**Product:** a frameless pivot shower door with one fixed glass panel, closing a recess between two facing walls.

**Who needs it**
- Owners of ordinary bathrooms who want clear glass instead of a curtain or a framed cabin. One fitter with a helper installs it, using a drill and a hacksaw.

**Site**
- Tiled walls 1,200 mm apart, seldom quite true, with a flat curb between them. The same kit must fit recesses down to 1,160 mm.
- Fixings may enter the curb by 25 mm at most, because of the waterproof layer.

**Targets**
- Glass reaches at least 1,700 mm above the curb; nothing stands higher than 2,150 mm.
- Door opens outward by at least 90°, so that a fallen bather can be reached.
- Clear entry of at least 480 mm with the door at right angles.
- Door stays shut by itself and opens with a pull of 10 to 30 N at the handle.
- A further 300 N downward on the handle causes no slip or damage.
- No single piece over 30 kg.
- Ten openings a day for ten years, in warm soapy water and bathroom cleaners.
- Ordinary spray, and water running off the door, stay inside.

**Standards**
- Toughened safety glass to EN 12150, including its rules for holes. Glass never bears on bare metal.

**Volume and cost**
- 20,000 sets a year.
- Factory cost under €170 a set, glass included.

**Maker**
- A mid-sized bathroom fittings firm with machining, presswork, welding, moulding, finishing and assembly. It buys from foundries, die casters, forges, extruders, rubber and plastics converters, glass processors and hardware wholesalers.

## Design

**What the door asks of the panel**

The 30 kg limit settles the glass first. I plan a door 670 mm wide and 1,857 mm high. In 8 mm glass it weighs 0.670 × 1.857 × 0.008 × 2,500 = 24.9 kg; in 10 mm it would weigh 31.1 kg. Glass of 6 mm would be lighter still, but it has only 42% of the bending stiffness, and I want to hang the door on the fixed panel. So both panes are 8 mm. The panel is 544 mm wide, with its top 1,930 mm above the curb.

Why not hang the door on the wall? The two pivots must line up over almost two metres. I would rather get that from holes drilled in one pane than from holes in tiles that are not plumb. Neither wall then carries a hinge.

The hinges sit 1,829 mm apart. The door's 250 N acts 267 mm from the axis and the brief's 300 N acts 541 mm from it, so each hinge sees (250 × 267 + 300 × 541) / 1,829 = 125 N sideways. The lower hinge may carry all 550 N downward.

With the door open, those 125 N bend the panel out of its plane. Its wall edge stands only 9 mm deep in a channel, held by silicone, which is a poor hold against 69 N m. A bar from wall to wall therefore steadies the top, clamped to the panel 450 mm from the left wall. By levers it takes 125 × 568 / 450 = 158 N. A 30 × 10 × 1 mm stainless tube laid flat sees about 85 MPa and gives about 3 mm.

**Taking up the width**

The recess may be 40 mm narrower than nominal. With both panes in one plane, the hinge gap would have to be 40 mm wide to allow that, and then it would need a seal. I put the door on the shower side of the panel instead, with 13.8 mm between the panes and a 51 mm overlap. The door has no hinge holes: it slides edgewise through open-ended jaws until the closing seals meet, and is then clamped. The jaws leave 100 mm of further travel. Bar, bottom channel, threshold cover and the notch in the door's sweep are sawn to suit.

Each jaw has two M6 set screws behind a 3 mm steel plate, with silicone on both glass faces. At 1.5 N m a screw gives 1.5 / (0.2 × 0.006) = 1,250 N. At a soapy friction of 0.1 on two faces, a jaw holds 500 N against the 125 N. The 5 mm front cheek is the weak section: 2,500 N at 15 mm from the slot's floor gives 113 MPa. Zinc would creep at that stress, so the hinges are investment-cast stainless steel.

The set screws must be M6 × 8 with the short dog point. A long dog would pass through the plate and reach the gasket on the glass.

**Hanging on a corner of glass**

The pivot axis lies in the panel's plane, 17 mm beyond its edge. Each fixed leaf has two ears; the door leaf's barrel turns between them on an 8 mm pin. Steel on wet steel would gall, so bought plastic bushes line the barrel. Their lower flange takes 550 N on 98 mm², or 5.6 MPa. End play is 0.3 mm.

Two M5 screws clamp each fixed leaf through the panel. At 2.5 N m each pulls 2,500 N, and with gaskets on both faces and an assumed friction of 0.3 it holds 1,500 N. The door's 550 N acts 51 mm from the middle of the pair, which is 26 mm apart, so the harder-worked screw must hold 550 × 51 / 26 + 275 = 1,354 N. That margin is thin, and soap could take it away. Bosses in nylon sleeves stand in the glass holes as a second hold. Two-part resin fills the play round boss and sleeve, so that they bear before the clamps slip.

The holes are 10 mm with 16 mm webs, twice the glass thickness. Their rims stand 48.8 mm from the panel's corners, where the standard asks for 48. With the lower hinge 17 mm lower and the upper one 27 mm higher, they would come within 34 and 26 mm. The price is a door whose bottom edge hangs 35 mm above the curb, so it needs a sweep. The toughener must approve the pattern.

**Keeping shut and keeping dry**

A mechanical catch would still need a seal beside it. Two extruded PVC seals do both jobs: each carries a magnet strip behind a face slanted at 45°, so the faces part without rubbing. One grips the door, the other a channel on the wall.

Under the doorway, the bottom channel and its cover form a dam 8 mm high. The door hangs 8 mm inside it, so run-off falls into the shower. An extruded PVC sweep grips the door's bottom edge and closes most of the gap: its blade ends 2 mm above the dam, so it doesn't drag, and is notched to run on under the lower hinge. The door's closing seal reaches down as far.

**Making it for the money**

Cost keeps stainless castings to the hinges. Sockets, bar clamp, handle and knob are die-cast zinc, drafted, cored and chromed. The clamp's cheeks see about half the hinge's stress, and if they relax a little the panel still stands between them. Channels and cover are 6063 extrusions with 1 mm walls, sawn, drilled or notched, and anodised. The hidden plates are blanked from strip, gaskets and pads cut on steel-rule dies, sleeves moulded. Glass, bushes, screws, magnet strip, silicone and resin are bought. One fixed leaf and one socket each serve in two places.

**Fitting it**

The hinges are pinned on the bench and screwed to the panel, with resin smeared on bosses and sleeves. The fitter fixes the wall and bottom channels, sets plastic blocks and the cover, stands the panel in and seals it in with silicone. Both sockets go on the walls. The bar enters one socket deeply, swings past the mouth of the other and is drawn back 13 mm, then locked. Once the silicone and the resin have cured, the door slides into its jaws. Handle, knob, closing channel and seals follow; then the door is set to the seals and clamped. Last, with the door open, the sweep is pressed on from below.

**Against the brief**

Two needs named in these notes are still missed: a buffer for the open door, and a bar that bears a person's weight. The model that follows has neither yet, and both hold up its release.

- Height: met; the panel's glass at 1,930 mm and the door's at 1,892 mm, highest point 1,953 mm.
- Recess down to 1,160 mm: met, with 100 mm of door travel. Walls out of true: not shown; how much lean the silicone bed, the panel's channel and the seals take up has still to be worked out.
- Curb fixings: met by the screws, which enter 19 mm; their plugs must be bought no longer than 25 mm, and the holes for them drilled no deeper.
- Opening: met; 158° in the full-width recess, where the door's seal meets the left wall.
- Entry at right angles: met; about 553 mm past the knob, and 513 mm in the narrowest recess. Opened further, the door's tail swings into the entry and leaves about 525 and 454 mm.
- Heaviest piece: met; 24.9 kg.
- Fitting by two people: to be tried. Besides drill and hacksaw it takes a sealant gun, a screwdriver and hex keys, with torque limits of 0.5, 1.5 and 2.5 N m for the clamping screws; the fitting sheet must list them.
- Handle load of 300 N: to be tested. The panel clamps alone hold it only if the friction reaches 1,354 / 5,000 = 0.27. At the soapy 0.1 that I assume for the jaws, the harder-worked screw holds only 500 N. The soft gaskets also give before the resin does, so its boss may have to take the whole 1,354 N. On 7.6 × 7.5 mm that is 24 MPa, which wet nylon bears, shut in as it is between steel and glass, and the resin leaves no play to slip through. The steel boss isn't shown to bear it: at 3.75 mm the load bends its section, bored for M5, to 145 MPa, the screw's pull can add 97, and 304 yields at about 205. Boss, sleeve and hole must grow, or the screw be shown to share the load, before release. The glass holes must be tested under the load.
- Staying shut, 10 to 30 N: to be tested; I estimate 10 to 20 N, depending on the magnet grade. The sweep clears the dam and adds nothing.
- Ten years' use: to be tested.
- Water: run-off is caught while the door is shut; opened wet, the door drips outside; as it must open outward, will the buyer accept that? Ordinary spray is to be tested, and spray aimed into the 14 mm slot between the panes, or up through the gap between sweep and dam, gets out. If ordinary spray follows it, the slot needs a lip seal and the sweep a longer, softer blade.
- Glass off metal: met; the thinnest layer is 0.8 mm.
- EN 12150: webs and corner distance met in nominal sizes, at 16 and 48.8 mm against 16 and 48; the webs leave nothing for drilling tolerance, so the toughener has still to approve the pattern with its tolerances.
- Cost: not costed; a costing at 20,000 sets a year against the €170 is due before release. Zinc fittings, plain extrusions, shared pieces and one glass size for all recesses serve it.

Two limits go into the fitting sheet for now. The hinge has no stop of its own: if the left wall stands less than about 240 mm proud of the panel, or the door is slid in by 50 mm or more, the seal no longer stops on the wall. Glass or handle would then strike hard, so the set needs a rubber buffer for the bathroom's floor or wall, which catches the door near its free edge between 90° and 158°; a stop in the hinges would wrench the panel's corners. On a floor the buffer must reach the glass, which hangs 35 mm above the curb, so its height and its foot have still to be worked out for curbs of different heights. And the bar is a stay, not a grab rail: a hand at the middle of its 708 mm free span would bring it to yield at roughly 300 N. A slipping bather will grab it all the same, so it needs a stronger tube, worked out with its sockets and screws for a person's weight.

design.py (build123d, millimetres) builds the pieces and their assembly, and ends with product, the parts list, where each made piece names the folder of its shop programs. Its other words: bodies: what moves as one, the first standing still; joins: how the copies of a body hold; joints: a tree, each at 0 in the pose drawn; holds_by: the pair that keeps a setting, or hand, or load; stops: copies that meet at the end of a range; order: each copy with the way it comes from, and how far; show: about six seconds of the product at work; stands: false if it is held, hung or bolted down; mounted: what a wall, door or bench holds; in_place: wound, tied or threaded where it sits; carries: the load of its use; yearly: how many are made in a year; spec: the ratings, loads, sizes and flows of such a product.

FILE: design.py
"""Frameless pivot shower door with one fixed panel, for a recess between two walls."""
from math import acos, atan2, degrees, hypot

from build123d import *


# Recess and glass: the left wall is x = 0, the panel's middle plane y = 0, the shower side +y
WIDTH, HEIGHT, GLASS = 1200, 1930, 8
PANEL_X, PANEL_EDGE = 7, 551
DOOR_W = 670  # its tail laps behind the panel, which shields the hinge side without a strip
GASKET, SQUEEZED = 1, 0.8  # soft gaskets between glass and metal, as cut and as clamped
PAD_L, PAD_T, EDGE_PAD_T = 78, 1, 2  # pads keep every glass edge off the metal
BLOCK_L, BLOCK_PLAY, BLOCK_XS = 60, 0.2, (120, 505)  # glazing blocks, and their places under the panel
BEAD, BEAD_D = 4, 2  # legs of the silicone fillet on both faces of the panel, and its depth in the slot

# Aluminium profiles
WALL, CORNER = 1, 0.4
CHANNEL_W, WALL_CHANNEL_D, BOTTOM_CHANNEL_D = 17, 16, 7
CHANNEL_SLOT, LIP = 11, 4  # lips turn in and back
COVER_X, COVER_PLAY = 545, 0.2
NOTCH_D, NOTCH_R = 9, 2.5  # the cover reaches round the panel's edge
CLOSING_W, CLOSING_D = 10, 12
WALL_SCREW_ZS, CURB_SCREW_XS, FIXING_HOLE = (165, 965, 1765), (650, 1100), 4.5  # for ST4 screws

# Hinges, measured from the pivot axis
PIVOT_X, HINGE_H = 568, 45
HINGE_LIFT, HINGE_DROP = 29, 27  # keep the glass holes 6 x GLASS from the panel's corners, as EN 12150 asks
EAR_R, EAR_H = 10.5, 9.5
LEAF_L, FORK_D = 72, 11
PIN_D, BARREL_R = 8, 10
END_PLAY = 0.3  # takes the scatter of fork, barrel and both bush flanges
PIN_PLAY, KNURL_TIGHT, KNURL_L, PIN_CHAMFER = 0.03, 0.08, 9, 0.5  # the pin's knurled end bites in the upper ear
BUSH_D, BUSH_L, FLANGE_D, FLANGE_T = 10, 10, 15, 1  # standard flanged bush 8 x 10 x 10
BUSH_PLAY = 0.06  # its bore comes to E10 in an H7 seat
BOSS_D, BOSS_H, BOSS_BORE = 7.6, 8.5, 12.5  # M5 screws at 2.5 N m clamp the panel; the bosses are a second hold
GLASS_HOLE, GLASS_WEB = 10, 2 * GLASS  # EN 12150 webs between the holes and to the edge; a pair's pitch holds 0.3
SLEEVE_L, SLEEVE_PLAY = 7.5, 0.4  # shorter than the glass is thick, which leaves room for the gate on its end; resin fills the play in the hinges
JAW_L, JAW_Y, JAW_T, JAW_FRONT, JAW_FLOOR = 80, 12, 26, 5, 5.5  # the rear cheek is thickened for its threads
JAW_BACK_H = 36  # the rear cheek ends with the pressure plate
HEADROOM = 4  # between the door and the pad in the upper slot, for the tolerances of both panes
PLATE_H, PLATE_T, PLATE_GAP = 28, 3, 1.2  # pressure plate, low in the slot to spare the cheeks
JAW_SCREW_PITCH, JAW_SCREW_L = 40, 8  # the M6 with a short dog point; tightened to 1.5 N m, and eased one turn to set the width
CAST_R = 0.8  # inside corners of the castings

# Support bar and its fittings
BAR_W, BAR_H, BAR_WALL, BAR_Y, BAR_Z = 30, 10, 1, 59, 1944
BAR_PLAY, BAR_ENTRY = 0.5, 12  # pushed home in one socket, the bar swings past the other's mouth
FITTING_H, SOCKET_L, SOCKET_FLOOR = 18, 30, 5
CLAMP_X, CLAMP_W, CLAMP_H, CLAMP_SLOT_D = 450, 25, 41, 20
FITTING_W, CLAMP_T = 42, 24  # thickened for the set screws' threads
BAR_SCREW_L = 6  # tightened to 0.5 N m
CLAMP_PAD_W, CLAMP_PAD_H, CLAMP_PLATE_T, CLAMP_GAP = 24, 17, 1.5, 0.5  # a steel plate spreads the set screw's force
SHELL = 3  # wall of the cored die castings
CLAMP_CORES = ((1, 9.5), (27, 27))  # middle and length of the pockets under the clamp
DRAFT, CORE_DRAFT, POCKET_DRAFT, DIE_R = 0.7, 1.7, 1.2, 0.4

# Handle
HANDLE_X, HANDLE_Z, HANDLE_PITCH = 1109, 1018, 178
HANDLE_W, POST_H, HANDLE_D, GRIP_T = 17, 19, 27, 10
POST_WALL, POST_RIB, POST_BOSS_D, POST_BOSS_TOP, POST_BORE = 2.2, 3, 9.5, 20, 17  # hollow posts with a tapped boss
POST_PLATE_T = 2  # closes each post, so that its rim doesn't cut the soft washer
KNOB_L, KNOB_BORE = 25, 11  # inside knob

# Magnetic seals, measured from the middle of the faces that meet at 45 degrees
SEAL_W, SEAL_NOSE, SEAL_LEG, SEAL_WALL = 13, 9, 11, 1
SEAL_RIB, SEAL_PINCH, SEAL_RAMP, SEAL_SKIN = 0.8, 0.4, 2.5, 0.8  # the ramps lead glass and channel in at 18 degrees
MAGNET_W, MAGNET_T, MAGNET_PLAY = 7, 2, 0.4
SWEEP_GAP, SWEEP_PLAY = 2, 0.5  # above the threshold cover; to the lower jaw and the door seal

# Screws; the metric ones are set with threadlocker
M4, M5, M6, M5_CLEAR, M6_CLEAR, M5_CSK = 4, 5, 6, 5.5, 6.6, 11.2  # the countersink takes an ISO 10642 head
DOG_D, DOG_L, DOG_PLAY = {M4: 2.5, M6: 4}, {M4: 1, M6: 1.5}, 0.3  # ISO 4028 dog points sit in holes of the plates and carry them
ST5_CLEAR, ST5_CSK, CURB_SCREW_L = 5.5, 10, 20  # ST5 x 35 through the sockets, ST4 x 20 into the curb

# Sizes that follow
CURB = CURB_SCREW_L - WALL  # heights count from the curb's top, which lies this far above the tips of its screws
SEAT_Y = GLASS / 2 + SQUEEZED
FORK_H = HINGE_H - 2 * EAR_H
BARREL_H = FORK_H - 2 * FLANGE_T - END_PLAY
SHOULDER = PIVOT_X - PANEL_EDGE - EDGE_PAD_T
BOSS_XS = [PANEL_EDGE - PIVOT_X + GLASS_HOLE / 2 - n * (GLASS_WEB + GLASS_HOLE) for n in (1, 2)]
BACKING_L, BACKING_T = LEAF_L - SHOULDER - 0.5, EAR_R - SEAT_Y
BOSS_TOP = Plane.ZX.offset(BOSS_H - SEAT_Y)
JAW_X, JAW_SLOT = BARREL_R - JAW_L / 2, GLASS + 2 * SQUEEZED + PLATE_T + PLATE_GAP
JAW_SCREW_XS = (JAW_X - JAW_SCREW_PITCH / 2, JAW_X + JAW_SCREW_PITCH / 2)
HINGE_ZS = (HINGE_LIFT + HINGE_H / 2, HEIGHT - HINGE_DROP - HINGE_H / 2)
JAW_ZS = [z - END_PLAY / 2 for z in HINGE_ZS]  # the door's weight takes up the end play
JAW_SCREW_Z = JAW_FLOOR + PAD_T + (PLATE_H - HINGE_H) / 2
GRIP_ZS = (JAW_ZS[0] + JAW_SCREW_Z, JAW_ZS[1] - JAW_SCREW_Z)
PANEL_Z = WALL + PAD_T
DOOR_FRONT = JAW_Y + JAW_FRONT + SQUEEZED
DOOR_Y, DOOR_BACK = DOOR_FRONT + GLASS / 2, DOOR_FRONT + GLASS
DOOR_Z = JAW_ZS[0] - HINGE_H / 2 + JAW_FLOOR + PAD_T
DOOR_TOP = JAW_ZS[1] + HINGE_H / 2 - JAW_FLOOR - PAD_T - HEADROOM
DOOR_H = DOOR_TOP - DOOR_Z
SEAL_X = WIDTH - CLOSING_D - SEAL_NOSE
MAGNET_PLACE = Rot(0, 0, -45) * Pos(0, -SEAL_SKIN - MAGNET_T / 2)
DOOR_X = SEAL_X - SEAL_NOSE - DOOR_W
BOTTOM_L, COVER_L = WIDTH - WALL_CHANNEL_D, WIDTH - COVER_X
COVER_W, COVER_H = CHANNEL_W + 2 * (COVER_PLAY + WALL), BOTTOM_CHANNEL_D + WALL
SWEEP_Z = COVER_H + SWEEP_GAP  # the sweep and the door seal both end here
SEAL_H, SWEEP_L = DOOR_TOP - SWEEP_Z, DOOR_W - SEAL_LEG - SWEEP_PLAY
SWEEP_NOTCH = PIVOT_X + BARREL_R + SWEEP_PLAY - DOOR_X
BAR_L = WIDTH - 2 * (SOCKET_L - BAR_ENTRY)
SOCKET_SCREW = SOCKET_L - BAR_ENTRY / 2
CLAMP_Y = (CLAMP_PLATE_T + CLAMP_GAP) / 2
CLAMP_L = CLAMP_T / 2 - CLAMP_Y + BAR_Y + FITTING_W / 2
CLAMP_SLOT = GLASS + 2 * (PAD_T + CLAMP_Y)
CLAMP_FOOT = FITTING_H / 2 - CLAMP_H
CLAMP_SCREW_Z = CLAMP_FOOT + CLAMP_PAD_H / 2 + 0.5
HANDLE_Y, INSIDE_Y = DOOR_FRONT - SQUEEZED - POST_PLATE_T - HANDLE_D, DOOR_BACK + SQUEEZED
POST_ZS = (HANDLE_Z - HANDLE_PITCH / 2, HANDLE_Z + HANDLE_PITCH / 2)
NOSE_X, NOSE_Y = SEAL_X + SEAL_W / 2 - PIVOT_X, DOOR_Y - SEAL_W / 2
SWING = int(degrees(acos(-PIVOT_X / hypot(NOSE_X, NOSE_Y)) + atan2(NOSE_Y, NOSE_X)))  # the door seal's nose meets the left wall

LOW, HIGH = (Align.CENTER, Align.CENTER, Align.MIN), (Align.CENTER, Align.CENTER, Align.MAX)
FROM_LEFT, FROM_RIGHT = (Align.MIN, Align.CENTER), (Align.MAX, Align.CENTER)


# Profiles and seals: each runs along z from 0

def channel_section(depth):
    with BuildSketch() as section:
        Rectangle(depth, CHANNEL_W, align=FROM_LEFT)
        fillet(section.vertices(), CORNER)
        with Locations((WALL, 0)):
            Rectangle(depth - 2 * WALL, CHANNEL_W - 2 * WALL, align=FROM_LEFT, mode=Mode.SUBTRACT)
        with Locations((depth, 0)):
            Rectangle(LIP, CHANNEL_SLOT + 2 * WALL, align=FROM_RIGHT)
            Rectangle(LIP, CHANNEL_SLOT, align=FROM_RIGHT, mode=Mode.SUBTRACT)
    return section.sketch


def u_section(width, depth):
    with BuildSketch() as section:
        Rectangle(depth, width, align=FROM_LEFT)
        fillet(section.vertices().group_by(Axis.X)[0], CORNER)
        with Locations((WALL, 0)):
            Rectangle(depth, width - 2 * WALL, align=FROM_LEFT, mode=Mode.SUBTRACT)
        fillet(section.vertices().group_by(Axis.X)[-1], CORNER)
    return section.sketch


def block_section(depth, seat):
    """Two legs centre the panel between a channel's lips, and a web carries its edge at seat."""
    with BuildSketch() as section:
        with Locations((WALL, 0)):
            Rectangle(depth - WALL - BEAD_D, CHANNEL_SLOT - BLOCK_PLAY, align=FROM_LEFT)
            Rectangle(depth, GLASS + BLOCK_PLAY, align=FROM_LEFT, mode=Mode.SUBTRACT)
        with Locations((seat, 0)):
            Rectangle(PAD_T, CHANNEL_SLOT - BLOCK_PLAY, align=FROM_RIGHT)
    return section.sketch


def screwed_profile(section, length, holes):
    with BuildPart() as profile:
        extrude(section, length)
        with BuildSketch(Plane.YZ):
            with Locations([(0, z) for z in holes]):
                Circle(FIXING_HOLE / 2)
        extrude(amount=WALL, mode=Mode.SUBTRACT)
    return profile.part


def make_wall_channel():
    return screwed_profile(channel_section(WALL_CHANNEL_D), HEIGHT, WALL_SCREW_ZS)


def make_bottom_channel():
    return screwed_profile(channel_section(BOTTOM_CHANNEL_D), BOTTOM_L, [WIDTH - x for x in CURB_SCREW_XS])


def make_closing_channel():
    return screwed_profile(u_section(CLOSING_W, CLOSING_D), DOOR_TOP, WALL_SCREW_ZS)


def make_threshold_cover():
    with BuildPart() as cover:
        extrude(u_section(COVER_W, COVER_H), COVER_L)
        with BuildSketch(Plane.YZ):
            RectangleRounded(CHANNEL_SLOT, 2 * NOTCH_D, NOTCH_R)
        extrude(amount=WALL, mode=Mode.SUBTRACT)
    return cover.part


def make_wall_block():
    """Straddles the head of a wall screw."""
    with BuildPart() as block:
        extrude(block_section(WALL_CHANNEL_D, PANEL_X), BLOCK_L)
    return block.part


def make_floor_block():
    with BuildPart() as block:
        extrude(block_section(BOTTOM_CHANNEL_D, PANEL_Z), BLOCK_L)
    return block.part


def make_support_bar():
    with BuildPart() as bar:
        with BuildSketch():
            RectangleRounded(BAR_H, BAR_W, BAR_WALL)
            Rectangle(BAR_H - 2 * BAR_WALL, BAR_W - 2 * BAR_WALL, mode=Mode.SUBTRACT)
        extrude(amount=BAR_L)
    return bar.part


def seal_section(grip):
    """Legs with ramped ribs, of which the outer pinch a thickness of grip and the inner guide; a hollow cushion; a nose for the magnet."""
    half, tip, mouth = SEAL_W / 2, -SEAL_NOSE - SEAL_LEG, (grip + SEAL_RIB) / 2
    pocket_w, pocket_t = MAGNET_W + MAGNET_PLAY, MAGNET_T + MAGNET_PLAY
    nose = [(-SEAL_NOSE, -half), (half, -half), (-half, half), (-SEAL_NOSE, half)]
    flare = (half - SEAL_WALL - mouth) / SEAL_LEG
    leg = []
    for foot, crest in ((0, grip / 2 - SEAL_PINCH), (SEAL_LEG / 2, (grip + SEAL_PINCH) / 2)):
        start, end = foot + SEAL_RAMP, foot + SEAL_RAMP + SEAL_RIB
        leg += [(tip + foot, mouth + flare * foot), (tip + start, crest), (tip + end, crest), (tip + end, mouth + flare * end)]
    leg.append((-SEAL_NOSE, half - SEAL_WALL))
    with BuildSketch() as hollows:
        Polygon(*nose, align=None)
        offset(amount=-SEAL_WALL)
        with Locations(MAGNET_PLACE * Pos(0, -MAGNET_PLAY / 2)):
            with Locations((pocket_w / 2, 0)):
                Rectangle(2 * (pocket_w + SEAL_SKIN), pocket_t + 2 * SEAL_SKIN, mode=Mode.SUBTRACT)
            Rectangle(pocket_w, pocket_t)
        Polygon(*[(x, -y) for x, y in leg], *reversed(leg), align=None)
    with BuildSketch() as section:
        Polygon((tip, -mouth - SEAL_WALL), *nose, (tip, mouth + SEAL_WALL), align=None)
        fillet(section.vertices().sort_by(Axis.X)[-1], SEAL_WALL / 2)
        add(hollows.sketch, mode=Mode.SUBTRACT)
    return section.sketch


def make_door_seal():
    with BuildPart() as seal:
        extrude(seal_section(GLASS), SEAL_H, dir=(0, 0, 1))
    return seal.part


def make_wall_seal():
    with BuildPart() as seal:
        extrude(seal_section(CLOSING_W), DOOR_TOP, dir=(0, 0, 1))
    return seal.part


def make_door_sweep():
    """Ribbed legs pinch the door's bottom edge; at the hinge only the blade runs on, under the jaw."""
    with BuildPart() as sweep:
        with BuildSketch():
            with Locations((SEAL_WALL, 0)):
                Rectangle(SEAL_LEG + SEAL_WALL, GLASS + 2 * (SEAL_PINCH + SEAL_WALL), align=FROM_RIGHT)
            Rectangle(SEAL_LEG, GLASS + 2 * SEAL_PINCH, align=FROM_RIGHT, mode=Mode.SUBTRACT)
            with Locations([(2 * SEAL_RIB - SEAL_LEG, side * (GLASS / 2 + SEAL_PINCH)) for side in (1, -1)]):
                Circle(SEAL_RIB)
            Rectangle(DOOR_Z - SWEEP_Z, SEAL_WALL, align=FROM_LEFT)
        extrude(amount=SWEEP_L)
        with Locations((JAW_FLOOR + PAD_T + SWEEP_PLAY, 0)):
            Box(HINGE_H, HINGE_H, SWEEP_NOTCH, align=(Align.MAX, Align.CENTER, Align.MIN), mode=Mode.SUBTRACT)
    return sweep.part


# Hinges: the pivot axis is z; stock is what the castings carry on their running faces

def fixed_leaf_body(stock=0):
    with BuildPart() as leaf:
        with BuildSketch():
            Rectangle(LEAF_L, 2 * EAR_R, align=FROM_RIGHT)
            Circle(EAR_R)
            with Locations((-SHOULDER, -SEAT_Y)):
                RectangleRounded(LEAF_L, 2 * EAR_R, CAST_R, align=(Align.MAX, Align.MIN), mode=Mode.SUBTRACT)
        extrude(amount=HINGE_H / 2, both=True)
        Box(2 * FORK_D, 2 * FORK_D, FORK_H - 2 * stock, mode=Mode.SUBTRACT)
        with Locations(BOSS_TOP), Locations([(0, x) for x in BOSS_XS]):
            Cylinder(BOSS_D / 2, BOSS_H, align=HIGH)
        fillet(leaf.edges(Select.LAST).filter_by(GeomType.CIRCLE).group_by(Axis.Y)[0], CAST_R)
    return leaf.part


def make_fixed_leaf():
    with BuildPart() as leaf:
        add(fixed_leaf_body())
        Hole(PIN_D / 2)
        with Locations(BOSS_TOP), Locations([(0, x) for x in BOSS_XS]):
            Hole(M5 / 2, BOSS_BORE)
    return leaf.part


def make_backing_plate():
    with BuildPart() as plate:
        with BuildSketch():
            with Locations((-LEAF_L, 0)):
                Rectangle(BACKING_L, HINGE_H, align=FROM_LEFT)
        extrude(amount=BACKING_T)
        with Locations([(x, 0, BACKING_T) for x in BOSS_XS]):
            CounterSinkHole(M5_CLEAR / 2, M5_CSK / 2, counter_sink_angle=90)
    return plate.part


def door_leaf_body(side, stock=0):
    """The slot for the door opens upward (side 1) or downward (side -1)."""
    with BuildPart() as leaf:
        with Locations((JAW_X, JAW_Y + JAW_T / 2)):
            Box(JAW_L, JAW_T, HINGE_H)
        with BuildSketch():
            Circle(BARREL_R)
            Rectangle(2 * BARREL_R, JAW_Y, align=(Align.CENTER, Align.MIN))
        extrude(amount=BARREL_H / 2 + stock, both=True)
        fillet(leaf.edges().filter_by(Axis.Z).sort_by_distance((-BARREL_R, JAW_Y, 0))[0], CAST_R)
        with BuildSketch(Plane.YZ):
            with Locations((JAW_Y + JAW_FRONT + JAW_SLOT / 2, side * JAW_FLOOR)):
                RectangleRounded(JAW_SLOT, HINGE_H, CAST_R)
            with Locations((JAW_Y + JAW_T, side * JAW_BACK_H)):
                Rectangle(JAW_T, HINGE_H)
        extrude(amount=JAW_L, both=True, mode=Mode.SUBTRACT)
    return leaf.part


def door_leaf(side):
    with BuildPart() as leaf:
        add(door_leaf_body(side))
        Hole(BUSH_D / 2)
        with Locations(Plane.ZX.offset(JAW_Y + JAW_T)), Locations([(side * JAW_SCREW_Z, x) for x in JAW_SCREW_XS]):
            Hole(M6 / 2, JAW_T / 2)
    return leaf.part


def make_lower_door_leaf():
    return door_leaf(1)


def make_upper_door_leaf():
    return door_leaf(-1)


def make_pivot_pin():
    with BuildPart() as pin:
        Cylinder((PIN_D - PIN_PLAY) / 2, HINGE_H, align=LOW)
        with Locations((0, 0, HINGE_H)):
            Cylinder((PIN_D + KNURL_TIGHT) / 2, KNURL_L, align=HIGH)
        chamfer([pin.edges().sort_by(Axis.Z)[end] for end in (0, -1)], PIN_CHAMFER)
    return pin.part


# Flat pieces and sleeves: each stands on z = 0

def flat(length, width, thickness, holes=(), hole_d=0):
    with BuildPart() as piece:
        with BuildSketch():
            RectangleRounded(length, width, max(1, thickness / 2))
            for x in holes:
                with Locations((x, 0)):
                    Circle(hole_d / 2, mode=Mode.SUBTRACT)
        extrude(amount=thickness)
    return piece.part


def ring(outside, bore, length):
    with BuildPart() as piece:
        Cylinder(outside / 2, length, align=LOW)
        Hole(bore / 2)
    return piece.part


def make_pressure_plate():
    return flat(PAD_L, PLATE_H, PLATE_T, [x - JAW_X for x in JAW_SCREW_XS], DOG_D[M6] + DOG_PLAY)


def make_door_gasket():
    return flat(PAD_L, PLATE_H, GASKET)


def make_panel_gasket():
    return flat(BACKING_L - 1, HINGE_H - 1, GASKET, [x + LEAF_L - BACKING_L / 2 for x in BOSS_XS], BOSS_D + 2 * CAST_R)


def make_setting_pad():
    return flat(PAD_L, GLASS, PAD_T)


def make_edge_pad():
    return flat(HINGE_H - 1, GLASS, EDGE_PAD_T)


def make_roof_pad():
    return flat(CLAMP_PAD_W, GLASS, EDGE_PAD_T)


def make_clamp_pad():
    return flat(CLAMP_PAD_W, CLAMP_PAD_H, PAD_T)


def make_clamp_plate():
    return flat(CLAMP_PAD_W, CLAMP_PAD_H, CLAMP_PLATE_T, [0], DOG_D[M4] + DOG_PLAY)


def make_post_plate():
    return flat(HANDLE_W - 1, POST_H - 1, POST_PLATE_T, [0], M6_CLEAR)


def make_handle_washer():
    return flat(HANDLE_W - 1, POST_H - 1, GASKET, [0], M6_CLEAR)


def make_hinge_sleeve():
    return ring(GLASS_HOLE - SLEEVE_PLAY, BOSS_D + SLEEVE_PLAY, SLEEVE_L)


def make_handle_sleeve():
    return ring(GLASS_HOLE - SLEEVE_PLAY, M6 + SLEEVE_PLAY, SLEEVE_L)


# Die castings: each leaves its die along z

def core(width, length, corner, depth, draft):
    """The steel that forms a pocket: its floor lies on z = 0, and it widens upward."""
    with BuildPart() as steel:
        with BuildSketch():
            RectangleRounded(width, length, corner) if corner else Circle(width / 2)
        extrude(amount=depth, taper=-draft)
        fillet(steel.edges().group_by(Axis.Z)[0], DIE_R)
    return steel.part


def socket_body():
    with BuildPart() as socket:
        with BuildSketch(Plane.XY.offset(SOCKET_L)):
            Rectangle(FITTING_H, FITTING_W)
        extrude(amount=-SOCKET_L, taper=DRAFT)
        with Locations((0, 0, SOCKET_FLOOR)):
            add(core(BAR_H + BAR_PLAY, BAR_W + BAR_PLAY, CAST_R, SOCKET_L, POCKET_DRAFT), mode=Mode.SUBTRACT)
            CounterSinkHole(ST5_CLEAR / 2, ST5_CSK / 2, counter_sink_angle=90)
    return socket.part


def make_socket():
    with BuildPart() as socket:
        add(socket_body())
        with Locations(Plane.ZX.offset(FITTING_W / 2)), Locations((SOCKET_SCREW, 0)):  # set screw
            Hole(M4 / 2, FITTING_W / 2)
    return socket.part

def window_cores(length):
    """The window for the bar is narrowest in the middle, opposite its set screw."""
    with BuildSketch(Plane.YZ) as window:
        with Locations((BAR_Y, 0)):
            RectangleRounded(BAR_W + BAR_PLAY, BAR_H + BAR_PLAY, CAST_R)
    return [extrude(window.sketch, length, dir=(way, 0, 0), taper=-CORE_DRAFT, mode=Mode.PRIVATE) for way in (1, -1)]


def bar_clamp_body():
    top = FITTING_H / 2
    with BuildPart() as clamp:
        for length, depth in ((CLAMP_L, FITTING_H), (CLAMP_T, CLAMP_H)):
            with BuildSketch(Plane.XY.offset(top)):
                with Locations((0, CLAMP_Y + (length - CLAMP_T) / 2)):
                    Rectangle(CLAMP_W, length)
            extrude(amount=-depth, taper=DRAFT)
        fillet(clamp.edges().sort_by_distance((0, CLAMP_Y + CLAMP_T / 2, -top))[0], CAST_R)
        for y, length in CLAMP_CORES:
            with Locations(Pos(0, y, top - SHELL) * Rot(180, 0, 0)):
                add(core(CLAMP_W - 2 * SHELL, length, 2 * CAST_R, CLAMP_H - CLAMP_SLOT_D - 2, CORE_DRAFT), mode=Mode.SUBTRACT)
        add(window_cores(CLAMP_W), mode=Mode.SUBTRACT)
    return clamp.part


def make_bar_clamp():
    with BuildPart() as clamp:
        add(bar_clamp_body())
        with Locations((0, CLAMP_Y, CLAMP_FOOT)):
            Box(CLAMP_W, CLAMP_SLOT, CLAMP_SLOT_D, align=LOW, mode=Mode.SUBTRACT)
        with Locations(Plane.ZX), Locations((0, 0, BAR_Y + FITTING_W / 2), (CLAMP_SCREW_Z, 0, CLAMP_Y + CLAMP_T / 2)):  # set screws
            Hole(M4 / 2, CLAMP_T / 2)
    return clamp.part


def post_core():
    """Hollows a post of the handle, and leaves a boss that two ribs tie to the side walls."""
    size = (HANDLE_W - 2 * POST_WALL, POST_H - 2 * POST_WALL, 2 * CAST_R)
    with BuildPart() as steel:
        with BuildSketch(Plane.XY.offset(SHELL)):
            RectangleRounded(*size)
        extrude(amount=HANDLE_D, taper=-POCKET_DRAFT)
        split(bisect_by=Plane.XY.offset(POST_BOSS_TOP))
        with BuildSketch(Plane.XY.offset(SHELL)) as blades:
            RectangleRounded(*size)
            Circle(POST_BOSS_D / 2, mode=Mode.SUBTRACT)
            Rectangle(HANDLE_W, POST_RIB, mode=Mode.SUBTRACT)
            fillet(blades.vertices().filter_by(lambda corner: abs(corner.Y) < SHELL), 1.5 * DIE_R)
        extrude(amount=POST_BOSS_TOP - SHELL, taper=-POCKET_DRAFT)
        fillet(steel.edges().group_by(Axis.Z)[0], DIE_R)
    return steel.part

def handle_body():
    with BuildPart() as handle:
        with BuildSketch():
            Rectangle(HANDLE_W, HANDLE_PITCH + POST_H)
        extrude(amount=GRIP_T, taper=DRAFT)
        with BuildSketch():
            with GridLocations(0, HANDLE_PITCH, 1, 2):
                Rectangle(HANDLE_W, POST_H)
        extrude(amount=HANDLE_D, taper=DRAFT)
        fillet(handle.edges().filter_by(Axis.X).filter_by_position(Axis.Z, GRIP_T - 1, GRIP_T + 1), CAST_R)
        with Locations((0, 0, SHELL)):  # the grip is cored from behind
            add(core(HANDLE_W - 2 * SHELL, HANDLE_PITCH - POST_H - SHELL, 2 * CAST_R, GRIP_T, CORE_DRAFT), mode=Mode.SUBTRACT)
        with GridLocations(0, HANDLE_PITCH, 1, 2):
            add(post_core(), mode=Mode.SUBTRACT)
    return handle.part


def make_handle():
    with BuildPart() as handle:
        add(handle_body())
        with Locations((0, 0, POST_BOSS_TOP)), GridLocations(0, HANDLE_PITCH, 1, 2):
            Hole(M6 / 2, POST_BORE)
    return handle.part


def make_knob():
    with BuildPart() as knob:
        with BuildSketch(Plane.XY.offset(KNOB_L)):
            Rectangle(HANDLE_W, POST_H)
        extrude(amount=-KNOB_L, taper=DRAFT)
        with Locations((0, 0, SHELL)):
            add(core(KNOB_BORE, KNOB_BORE, 0, KNOB_L, CORE_DRAFT), mode=Mode.SUBTRACT)
        Hole(M6_CLEAR / 2)
    return knob.part


# Bought parts

def pane(width, height, holes):
    with BuildPart() as glass:
        with BuildSketch(Plane.XZ):
            Rectangle(width, height, align=(Align.MIN, Align.MIN))
            with Locations(holes):
                Circle(GLASS_HOLE / 2, mode=Mode.SUBTRACT)
        extrude(amount=GLASS / 2, both=True)
    return glass.part


def make_fixed_panel():
    """The hinges clamp its two free corners, each through a pair of holes side by side."""
    holes = [(PIVOT_X + x - PANEL_X, z - PANEL_Z) for z in HINGE_ZS for x in BOSS_XS]
    return pane(PANEL_EDGE - PANEL_X, HEIGHT - PANEL_Z, holes)


def make_door_glass():
    return pane(DOOR_W, DOOR_H, [(HANDLE_X - DOOR_X, z - DOOR_Z) for z in POST_ZS])


def make_silicone_bead():
    """A fillet from each channel's lips to both faces of the panel; it also fills the cover's notch."""
    upright, level = Plane.XY.offset(BOTTOM_CHANNEL_D), Plane((COVER_X, 0, 0), x_dir=(0, 0, 1), z_dir=(-1, 0, 0))
    with BuildPart() as bead:
        for plane, face, length in ((upright, WALL_CHANNEL_D, HEIGHT - BOTTOM_CHANNEL_D), (level, BOTTOM_CHANNEL_D, COVER_X - WALL_CHANNEL_D)):
            with BuildSketch(plane):
                with Locations((face, 0)):
                    Rectangle(BEAD_D, CHANNEL_SLOT, align=FROM_RIGHT)
                    Polygon((0, GLASS / 2 + BEAD), (0, -GLASS / 2 - BEAD), (BEAD, -GLASS / 2), (BEAD, GLASS / 2), align=None)
            extrude(amount=length)
        with BuildSketch(Plane.XY.offset(COVER_H)):
            with Locations((COVER_X, 0)):
                RectangleRounded(2 * NOTCH_D, CHANNEL_SLOT, NOTCH_R)
        extrude(amount=-BEAD_D - WALL)
        Box(PANEL_EDGE, GLASS, HEIGHT, align=(Align.MIN, Align.CENTER, Align.MIN), mode=Mode.SUBTRACT)
    return bead.part


def make_magnet_strip():
    with BuildPart() as strip:
        Box(MAGNET_W, MAGNET_T, SEAL_H, align=LOW)
    return strip.part


def make_bush():
    with BuildPart() as bush:
        Cylinder(FLANGE_D / 2, FLANGE_T, align=LOW)
        Cylinder(BUSH_D / 2, BUSH_L - FLANGE_T, align=HIGH)
        Hole((PIN_D + BUSH_PLAY) / 2)
    return bush.part


def screw(d, length, head_d=0, head_h=0, key=0, dome=0):
    """A head_d without head_h is countersunk; key is the hexagon socket, else a cross recess."""
    with BuildPart() as part:
        Cylinder(d / 2, length, align=HIGH)
        if head_h:
            Cylinder(head_d / 2, head_h, align=LOW)
            fillet(part.edges().sort_by(Axis.Z)[-1], dome)
        elif head_d:
            Cone(d / 2, head_d / 2, (head_d - d) / 2, align=HIGH)
        with BuildSketch(Plane.XY.offset(head_h)):
            if key:
                RegularPolygon(key / 2, 6, major_radius=False)
            else:
                Rectangle(d, d / 4)
                Rectangle(d / 4, d)
        extrude(amount=-0.4 * d, mode=Mode.SUBTRACT)
    return part.part


def dog_screw(d, length):
    with BuildPart() as part:
        add(screw(d, length - DOG_L[d], key=d / 2))
        with Locations((0, 0, -length)):
            Cylinder(DOG_D[d] / 2, DOG_L[d], align=LOW)
    return part.part


if __name__ == "__main__":
    TO_RIGHT, TO_LEFT, TO_SHOWER, HALF_TURN = Rot(0, 90, 0), Rot(0, -90, 0), Rot(-90, 0, 0), Rot(0, 0, 180)
    fixed_leaf, backing_plate, socket = make_fixed_leaf(), make_backing_plate(), make_socket()
    panel_gasket, door_gasket, setting_pad = make_panel_gasket(), make_door_gasket(), make_setting_pad()
    pressure_plate, clamp_pad, handle_washer = make_pressure_plate(), make_clamp_pad(), make_handle_washer()
    hinge_sleeve, handle_sleeve, post_plate = make_hinge_sleeve(), make_handle_sleeve(), make_post_plate()
    wall_block, floor_block, edge_pad = make_wall_block(), make_floor_block(), make_edge_pad()
    pin, bush, magnet = make_pivot_pin(), make_bush(), make_magnet_strip()
    hinge_screw, jaw_screw, bar_screw = screw(M5, 16, M5_CSK, key=3), dog_screw(M6, JAW_SCREW_L), screw(M4, BAR_SCREW_L, key=2)
    wall_screw, curb_screw = screw(4, 30, 7.6, 3.3, dome=1.3), screw(4, CURB_SCREW_L, 7.6, 3.3, dome=1.3)
    socket_screw = screw(5, 35, ST5_CSK)

    # The wall's face at each fixing, with z pointing into the recess
    wall_fixings = [Pos(0, 0, z) * TO_RIGHT for z in WALL_SCREW_ZS] + [Pos(WIDTH, DOOR_Y, z) * TO_LEFT for z in WALL_SCREW_ZS]
    sockets = [Pos(0, BAR_Y, BAR_Z) * TO_RIGHT, Pos(WIDTH, BAR_Y, BAR_Z) * TO_LEFT]  # on the same walls as the channels
    bosses = [(PIVOT_X + x, z) for z in HINGE_ZS for x in BOSS_XS]
    door_seal, wall_seal = Pos(SEAL_X, DOOR_Y, SWEEP_Z), Pos(SEAL_X, DOOR_Y, 0) * HALF_TURN
    pad_x, bar_y = PIVOT_X + JAW_X, BAR_Y - BAR_PLAY / 2  # its set screws push the bar to the front
    in_clamp = Pos(CLAMP_X, 0, BAR_Z + CLAMP_SCREW_Z) * TO_SHOWER

    assembly = Compound(children=[
        Pos(0, 0, 0) * make_wall_channel(),  # Wall channel-1
        Pos(WIDTH, 0, 0) * TO_LEFT * make_bottom_channel(),  # Bottom channel-1
        Pos(COVER_X, 0, COVER_H) * TO_RIGHT * make_threshold_cover(),  # Threshold cover-1
        Pos(WIDTH, DOOR_Y, 0) * HALF_TURN * make_closing_channel(),  # Closing channel-1
        Pos(PANEL_X, 0, PANEL_Z) * make_fixed_panel(),  # Fixed panel-1
        Pos(DOOR_X, DOOR_Y, DOOR_Z) * make_door_glass(),  # Door glass-1
        Pos(0, 0, 0) * make_silicone_bead(),  # Silicone bead-1
        *[Pos(0, 0, z - BLOCK_L / 2) * wall_block for z in WALL_SCREW_ZS],  # Wall block
        *[Pos(x + BLOCK_L / 2, 0, 0) * TO_LEFT * floor_block for x in BLOCK_XS],  # Floor block
        *[Pos(PANEL_EDGE, 0, z) * TO_RIGHT * edge_pad for z in HINGE_ZS],  # Edge pad
        *[Pos(pad_x, DOOR_Y, z) * setting_pad for z in (DOOR_Z - PAD_T, DOOR_TOP + HEADROOM)],  # Setting pad
        Pos(SOCKET_L - BAR_ENTRY, bar_y, BAR_Z) * TO_RIGHT * make_support_bar(),  # Support bar-1
        *[place * socket for place in sockets],  # Socket
        Pos(CLAMP_X, 0, BAR_Z) * make_bar_clamp(),  # Bar clamp-1
        *[in_clamp * Pos(0, 0, y) * clamp_pad for y in (-GLASS / 2 - PAD_T, GLASS / 2)],  # Clamp pad
        Pos(CLAMP_X, 0, HEIGHT) * make_roof_pad(),  # Roof pad-1
        in_clamp * Pos(0, 0, GLASS / 2 + PAD_T) * make_clamp_plate(),  # Clamp plate-1
        *[Pos(x, bar_y + BAR_W / 2 + BAR_SCREW_L, BAR_Z) * TO_SHOWER * bar_screw for x in (SOCKET_SCREW, WIDTH - SOCKET_SCREW, CLAMP_X)],  # Bar set screw
        in_clamp * Pos(0, 0, GLASS / 2 + PAD_T + CLAMP_PLATE_T + BAR_SCREW_L - DOG_L[M4]) * dog_screw(M4, BAR_SCREW_L),  # Clamp set screw-1
        *[Pos(PIVOT_X, 0, z) * fixed_leaf for z in HINGE_ZS],  # Fixed leaf
        *[Pos(PIVOT_X, SEAT_Y, z) * TO_SHOWER * backing_plate for z in HINGE_ZS],  # Backing plate
        *[Pos(PIVOT_X - LEAF_L + BACKING_L / 2, y, z) * TO_SHOWER * panel_gasket for z in HINGE_ZS for y in (-GLASS / 2 - GASKET, GLASS / 2)],  # Panel gasket
        *[Pos(x, -GLASS / 2, z) * TO_SHOWER * hinge_sleeve for x, z in bosses],  # Hinge sleeve
        *[Pos(x, EAR_R, z) * TO_SHOWER * hinge_screw for x, z in bosses],  # Hinge screw
        *[Pos(PIVOT_X, 0, z - HINGE_H / 2) * pin for z in HINGE_ZS],  # Pivot pin
        Pos(PIVOT_X, 0, JAW_ZS[0]) * make_lower_door_leaf(),  # Lower door leaf-1
        Pos(PIVOT_X, 0, JAW_ZS[1]) * make_upper_door_leaf(),  # Upper door leaf-1
        *[Pos(PIVOT_X, 0, z) * Rot(turn, 0, 0) * Pos(0, 0, BARREL_H / 2) * bush for z in JAW_ZS for turn in (180, 0)],  # Bush
        *[Pos(pad_x, y, z) * TO_SHOWER * door_gasket for z in GRIP_ZS for y in (DOOR_FRONT - GASKET, DOOR_BACK)],  # Door gasket
        *[Pos(pad_x, INSIDE_Y, z) * TO_SHOWER * pressure_plate for z in GRIP_ZS],  # Pressure plate
        *[Pos(PIVOT_X + x, INSIDE_Y + PLATE_T + JAW_SCREW_L - DOG_L[M6], z) * TO_SHOWER * jaw_screw for z in GRIP_ZS for x in JAW_SCREW_XS],  # Door set screw
        Pos(HANDLE_X, HANDLE_Y, HANDLE_Z) * TO_SHOWER * make_handle(),  # Handle-1
        *[Pos(HANDLE_X, HANDLE_Y + HANDLE_D, z) * TO_SHOWER * post_plate for z in POST_ZS],  # Post plate
        Pos(HANDLE_X, INSIDE_Y, POST_ZS[1]) * TO_SHOWER * make_knob(),  # Knob-1
        *[Pos(HANDLE_X, y, z) * TO_SHOWER * handle_washer for z in POST_ZS for y in (DOOR_FRONT - GASKET, DOOR_BACK)],  # Handle washer
        *[Pos(HANDLE_X, DOOR_FRONT, z) * TO_SHOWER * handle_sleeve for z in POST_ZS],  # Handle sleeve
        Pos(HANDLE_X, INSIDE_Y, POST_ZS[0]) * TO_SHOWER * ring(17, 6.4, SHELL),  # Steel washer-1
        Pos(HANDLE_X, INSIDE_Y + SHELL, POST_ZS[0]) * TO_SHOWER * screw(M6, 35, 10.5, 3.3, 4, 3),  # Handle screw-1
        Pos(HANDLE_X, INSIDE_Y + SHELL, POST_ZS[1]) * TO_SHOWER * screw(M6, 35, 10, 6, 5, 0.6),  # Knob screw-1
        Pos(DOOR_X, DOOR_Y, DOOR_Z) * TO_RIGHT * make_door_sweep(),  # Door sweep-1
        door_seal * make_door_seal(),  # Door seal-1
        wall_seal * make_wall_seal(),  # Wall seal-1
        *[place * MAGNET_PLACE * magnet for place in (door_seal, wall_seal * Pos(0, 0, SWEEP_Z))],  # Magnet strip
        *[place * Pos(0, 0, WALL) * wall_screw for place in wall_fixings],  # Wall screw
        *[Pos(x, 0, WALL) * curb_screw for x in CURB_SCREW_XS],  # Curb screw
        *[place * Pos(0, 0, SOCKET_FLOOR) * socket_screw for place in sockets],  # Socket screw
    ])
    assembly.position = (0, 0, CURB)


def made(name, material, finish, **more):
    return {name: {"folder": name.lower().replace(" ", "_"), "material": material, "finish": finish, **more}}


def dog_point(d, length, pitch):
    thread = {"male": True, "d": d, "pitch": pitch, "from": [0, 0, 0], "to": [0, 0, DOG_L[d] - length]}
    return {"bought": f"dog-point set screw ISO 4028 M{d} x {length}", "threads": [thread], **A2}


def copies(name, *numbers):
    return [f"{name}-{n}" for n in numbers]


def put(names, way, travel):
    return {"put": names, "from": way, "travel": travel}


def padded(name, plate, pad):
    return {"group": name, "steps": [{"put": [plate]}, put([pad], FRONT, 10)]}


def hinge_steps(n, leaf):
    # The maker pins each hinge on the bench, and the fitter screws it on with its door leaf swung open
    pair = (2 * n - 1, 2 * n)
    return [put(copies("Hinge sleeve", *pair), BACK, 15), put(copies("Edge pad", n), RIGHT, 15),
            put(copies("Panel gasket", pair[0]), FRONT, 15), put(copies("Fixed leaf", n), FRONT, 30), put(copies("Panel gasket", pair[1]), BACK, 15),
            put(copies("Backing plate", n), BACK, 15), put(copies("Hinge screw", *pair), BACK, 25),
            {"group": leaf, "steps": [{"put": [f"{leaf}-1"]}, put(copies("Bush", pair[0]), BELOW, 25), put(copies("Bush", pair[1]), ABOVE, 25)]},
            put([f"@{leaf}"], BACK, 30), put(copies("Pivot pin", n), ABOVE, 50)]


LEFT, RIGHT, FRONT, BACK, BELOW, ABOVE = [-1, 0, 0], [1, 0, 0], [0, -1, 0], [0, 1, 0], [0, 0, -1], [0, 0, 1]
ALUMINIUM, STAINLESS = ("aluminium 6063-T6", "anodised aluminium"), ("stainless steel 304", "polished stainless steel")
ZINC, PVC, NYLON = ("zinc", "chrome"), ("PVC", "clear"), ("PA6", "white plastic")
SOFT = ("silicone", "clear")  # 70 Shore A sheet, which takes little set in warm water; backed with silicone adhesive
A2 = {"material": "stainless steel 304", "finish": "stainless steel"}

product = {
    "name": "Frameless pivot shower door",
    "yearly": 20000,
    "pieces": {
        **made("Wall channel", *ALUMINIUM), **made("Bottom channel", *ALUMINIUM),
        **made("Threshold cover", *ALUMINIUM), **made("Closing channel", *ALUMINIUM),
        **made("Support bar", *STAINLESS), **made("Fixed leaf", *STAINLESS), **made("Backing plate", *STAINLESS),
        **made("Lower door leaf", *STAINLESS), **made("Upper door leaf", *STAINLESS),
        **made("Pivot pin", **A2), **made("Pressure plate", **A2), **made("Clamp plate", **A2), **made("Post plate", **A2),
        **made("Socket", *ZINC), **made("Bar clamp", *ZINC), **made("Handle", *ZINC), **made("Knob", *ZINC),
        **made("Door seal", *PVC, flexible=True), **made("Wall seal", *PVC, flexible=True),  # rigid legs and soft cushion in one PVC
        **made("Door sweep", *PVC, flexible=True),
        **made("Panel gasket", *SOFT), **made("Door gasket", *SOFT), **made("Handle washer", *SOFT), **made("Edge pad", *SOFT),
        **made("Setting pad", *PVC), **made("Clamp pad", *PVC), **made("Roof pad", *PVC),
        **made("Wall block", *PVC), **made("Floor block", *PVC),
        **made("Hinge sleeve", *NYLON), **made("Handle sleeve", *NYLON),
        "Fixed panel": {"bought": "toughened glass 8 mm, edges polished, four holes", "material": "glass", "finish": "clear"},
        "Door glass": {"bought": "toughened glass 8 mm, edges polished, two holes", "material": "glass", "finish": "clear"},
        "Silicone bead": {"bought": "neutral-cure silicone sealant", "material": "silicone", "finish": "clear"},
        "Magnet strip": {"bought": "flexible magnet strip 7 x 2, ferrite in rubber", "finish": "dark grey plastic", "grams": 95,
                         "material": "rubber"},  # mostly ferrite by weight, the two strips poled to attract
        "Bush": {"bought": "flanged plain bush 8 x 10 x 10, flange 15, plastic", "material": "filled pa6 with solid lubricant",
                 "finish": "dark grey plastic", "grams": 0.55},
        "Hinge screw": {"bought": "ISO10642 M5x16", **A2},
        "Door set screw": dog_point(M6, JAW_SCREW_L, 1),
        "Clamp set screw": dog_point(M4, BAR_SCREW_L, 0.7),
        "Bar set screw": {"bought": "ISO4026 M4x6", **A2},
        "Handle screw": {"bought": "ISO7380 M6x35", **A2},
        "Knob screw": {"bought": "ISO4762 M6x35", **A2},
        "Steel washer": {"bought": "heavy washer DIN 7349 M6, 17 x 3, stainless", **A2},
        # Each of the ten fixing screws goes into a nylon plug in the masonry; the plugs are left out
        "Wall screw": {"bought": "TAPPING 4x30", **A2},
        "Curb screw": {"bought": "TAPPING 4x20", **A2},
        "Socket screw": {"bought": "WOOD 5x35", **A2},
    },
    "bodies": {
        "frame": ["Fixed panel-1"],
        "door": ["Door glass-1", "Lower door leaf-1", "Upper door leaf-1", "Handle-1", "Knob-1", "Steel washer-1",
                 "Handle screw-1", "Knob screw-1", "Door seal-1", "Door sweep-1", "Magnet strip-1", *copies("Bush", 1, 2, 3, 4),
                 *copies("Door gasket", 1, 2, 3, 4), *copies("Pressure plate", 1, 2), *copies("Setting pad", 1, 2), *copies("Post plate", 1, 2),
                 *copies("Door set screw", 1, 2, 3, 4), *copies("Handle washer", 1, 2, 3, 4), *copies("Handle sleeve", 1, 2)],
    },

    "joins": [
        *[[f"Pivot pin-{n}", f"Fixed leaf-{n}", "press"] for n in (1, 2)],
        *[[bush, "Lower door leaf-1", "press"] for bush in copies("Bush", 1, 2)],  # sold oversize and drawn as pressed in
        *[[bush, "Upper door leaf-1", "press"] for bush in copies("Bush", 3, 4)],
        *[["Silicone bead-1", held, "glue"] for held in ("Fixed panel-1", "Wall channel-1", "Bottom channel-1", "Threshold cover-1")],
        ["Threshold cover-1", "Bottom channel-1", "glue"],  # on sealant
        *[[block, "Wall channel-1", "glue"] for block in copies("Wall block", 1, 2, 3)],  # on sealant
        *[[block, "Bottom channel-1", "glue"] for block in copies("Floor block", 1, 2)],
        *[[pad, "Fixed panel-1", "glue"] for pad in copies("Edge pad", 1, 2)],  # pads and door gaskets are self-adhesive
        ["Setting pad-1", "Lower door leaf-1", "glue"], ["Setting pad-2", "Upper door leaf-1", "glue"], ["Roof pad-1", "Bar clamp-1", "glue"],
        ["Clamp pad-1", "Bar clamp-1", "glue"], ["Clamp pad-2", "Clamp plate-1", "glue"],
        ["Door gasket-1", "Lower door leaf-1", "glue"], ["Door gasket-2", "Pressure plate-1", "glue"],
        ["Door gasket-3", "Upper door leaf-1", "glue"], ["Door gasket-4", "Pressure plate-2", "glue"],
        ["Door seal-1", "Door glass-1", "clamp"], ["Wall seal-1", "Closing channel-1", "clamp"],
        ["Door sweep-1", "Door glass-1", "clamp"],
        ["Magnet strip-1", "Door seal-1", "glue"], ["Magnet strip-2", "Wall seal-1", "glue"],  # by sealant at their ends only
    ],
    # With its four set screws slack, the door glass also slides 100 further into the leaves, once, to suit the recess
    "joints": [{"name": "swing", "type": "hinge", "on": "frame", "moves": "door", "at": [PIVOT_X, 0, CURB + HINGE_ZS[0]],
                "axis": [0, 0, -1], "range": [0, SWING], "holds_by": "hand"}],
    # The hinges run free: the door seal's hollow nose ends the swing on the recess's wall, ahead of the glass
    "stops": [{"joint": "swing", "at": 0, "between": ["Door seal-1", "Wall seal-1"]}],

    "order": [
        {"put": ["Wall channel-1"]}, put(copies("Wall screw", 1, 2, 3), RIGHT, 50), put(copies("Wall block", 1, 2, 3), RIGHT, 20),
        put(["Bottom channel-1"], ABOVE, 20), put(copies("Curb screw", 1, 2), ABOVE, 30),
        put(copies("Floor block", 1, 2), ABOVE, 15), put(["Threshold cover-1"], ABOVE, 15),
        {"group": "panel", "steps": [{"put": ["Fixed panel-1"]}, *hinge_steps(1, "Lower door leaf"), *hinge_steps(2, "Upper door leaf")]},
        {"put": ["@panel"], "path": [[0, 0, 10], [15, 0, 0], [0, -60, 0]]},
        {"put": ["Silicone bead-1"], "in_place": "poured"},  # gunned in, and cured before the door is hung
        # Both sockets go on the walls first; the bar is pushed home in the left one and drawn back into the right
        put(["Socket-1"], RIGHT, 40), put(["Socket screw-1"], RIGHT, 65),
        {"group": "bar", "steps": [{"put": ["Support bar-1"]}, put(["Bar clamp-1"], LEFT, 470),
                                   put(["Roof pad-1"], BELOW, 25), put(["Clamp pad-1"], BELOW, 25)]},
        {"put": ["@bar"], "path": [[15, 0, 0], [0, 0, 50]]},
        {"group": "right socket", "steps": [{"put": ["Socket-2"]}, put(["Socket screw-2"], LEFT, 65)]},
        put(["@right socket"], RIGHT, 20),
        padded("clamp plate", "Clamp plate-1", "Clamp pad-2"), put(["@clamp plate"], BELOW, 25),
        put([*copies("Bar set screw", 1, 2, 3), "Clamp set screw-1"], BACK, 15),
        # From here on the door stands open, and the closing channel and both seals go on from inside the recess
        put(copies("Setting pad", 1, 2), RIGHT, 90), put(copies("Door gasket", 1, 3), RIGHT, 90), put(["Door glass-1"], RIGHT, 90),
        padded("lower plate", "Pressure plate-1", "Door gasket-2"), put(["@lower plate"], ABOVE, 45),
        padded("upper plate", "Pressure plate-2", "Door gasket-4"), put(["@upper plate"], BELOW, 45),
        put(copies("Door set screw", 1, 2, 3, 4), BACK, 15),
        put(copies("Handle sleeve", 1, 2), BACK, 15), put(copies("Handle washer", 1, 3), FRONT, 15),
        put(copies("Handle washer", 2, 4), BACK, 15), put(copies("Post plate", 1, 2), FRONT, 15), put(["Handle-1"], FRONT, 30),
        put(["Knob-1", "Steel washer-1"], BACK, 30), put(["Knob screw-1", "Handle screw-1"], BACK, 60),
        {"group": "door seal", "steps": [{"put": ["Door seal-1"]}, put(["Magnet strip-1"], ABOVE, HEIGHT)]},
        put(["@door seal"], RIGHT, 20),
        {"group": "wall seal", "steps": [{"put": ["Wall seal-1"]}, put(["Magnet strip-2"], ABOVE, HEIGHT)]},
        {"group": "closing side", "steps": [{"put": ["Closing channel-1"]}, put(copies("Wall screw", 4, 5, 6), LEFT, 50),
                                            put(["@wall seal"], LEFT, 20)]},
        put(["@closing side"], RIGHT, 40),
        put(["Door sweep-1"], BELOW, 15),  # its notch is lengthened first if the recess is narrow
    ],
    "show": [{"move": {"swing": 0}, "seconds": 0.5}, {"move": {"swing": 95}, "seconds": 2.5},
             {"move": {"swing": 95}, "seconds": 0.5}, {"move": {"swing": 0}, "seconds": 2.5}],
    "carries": [{"on": ["Handle-1"], "newtons": 300}],
    "spec": {"size": [None, None, CURB + BAR_Z + FITTING_H / 2], "grams": 50000,
             "work": [{"drive": "swing", "by": "hand", "out": "swing", "travel": SWING}]},
    "stands": False,
    # The three channels are bedded in silicone on walls and curb, which also seals their screw holes
    "mounted": ["Wall channel-1", "Bottom channel-1", "Closing channel-1", *copies("Socket", 1, 2),
                *copies("Wall screw", *range(1, 7)), *copies("Curb screw", 1, 2), *copies("Socket screw", 1, 2)],
}
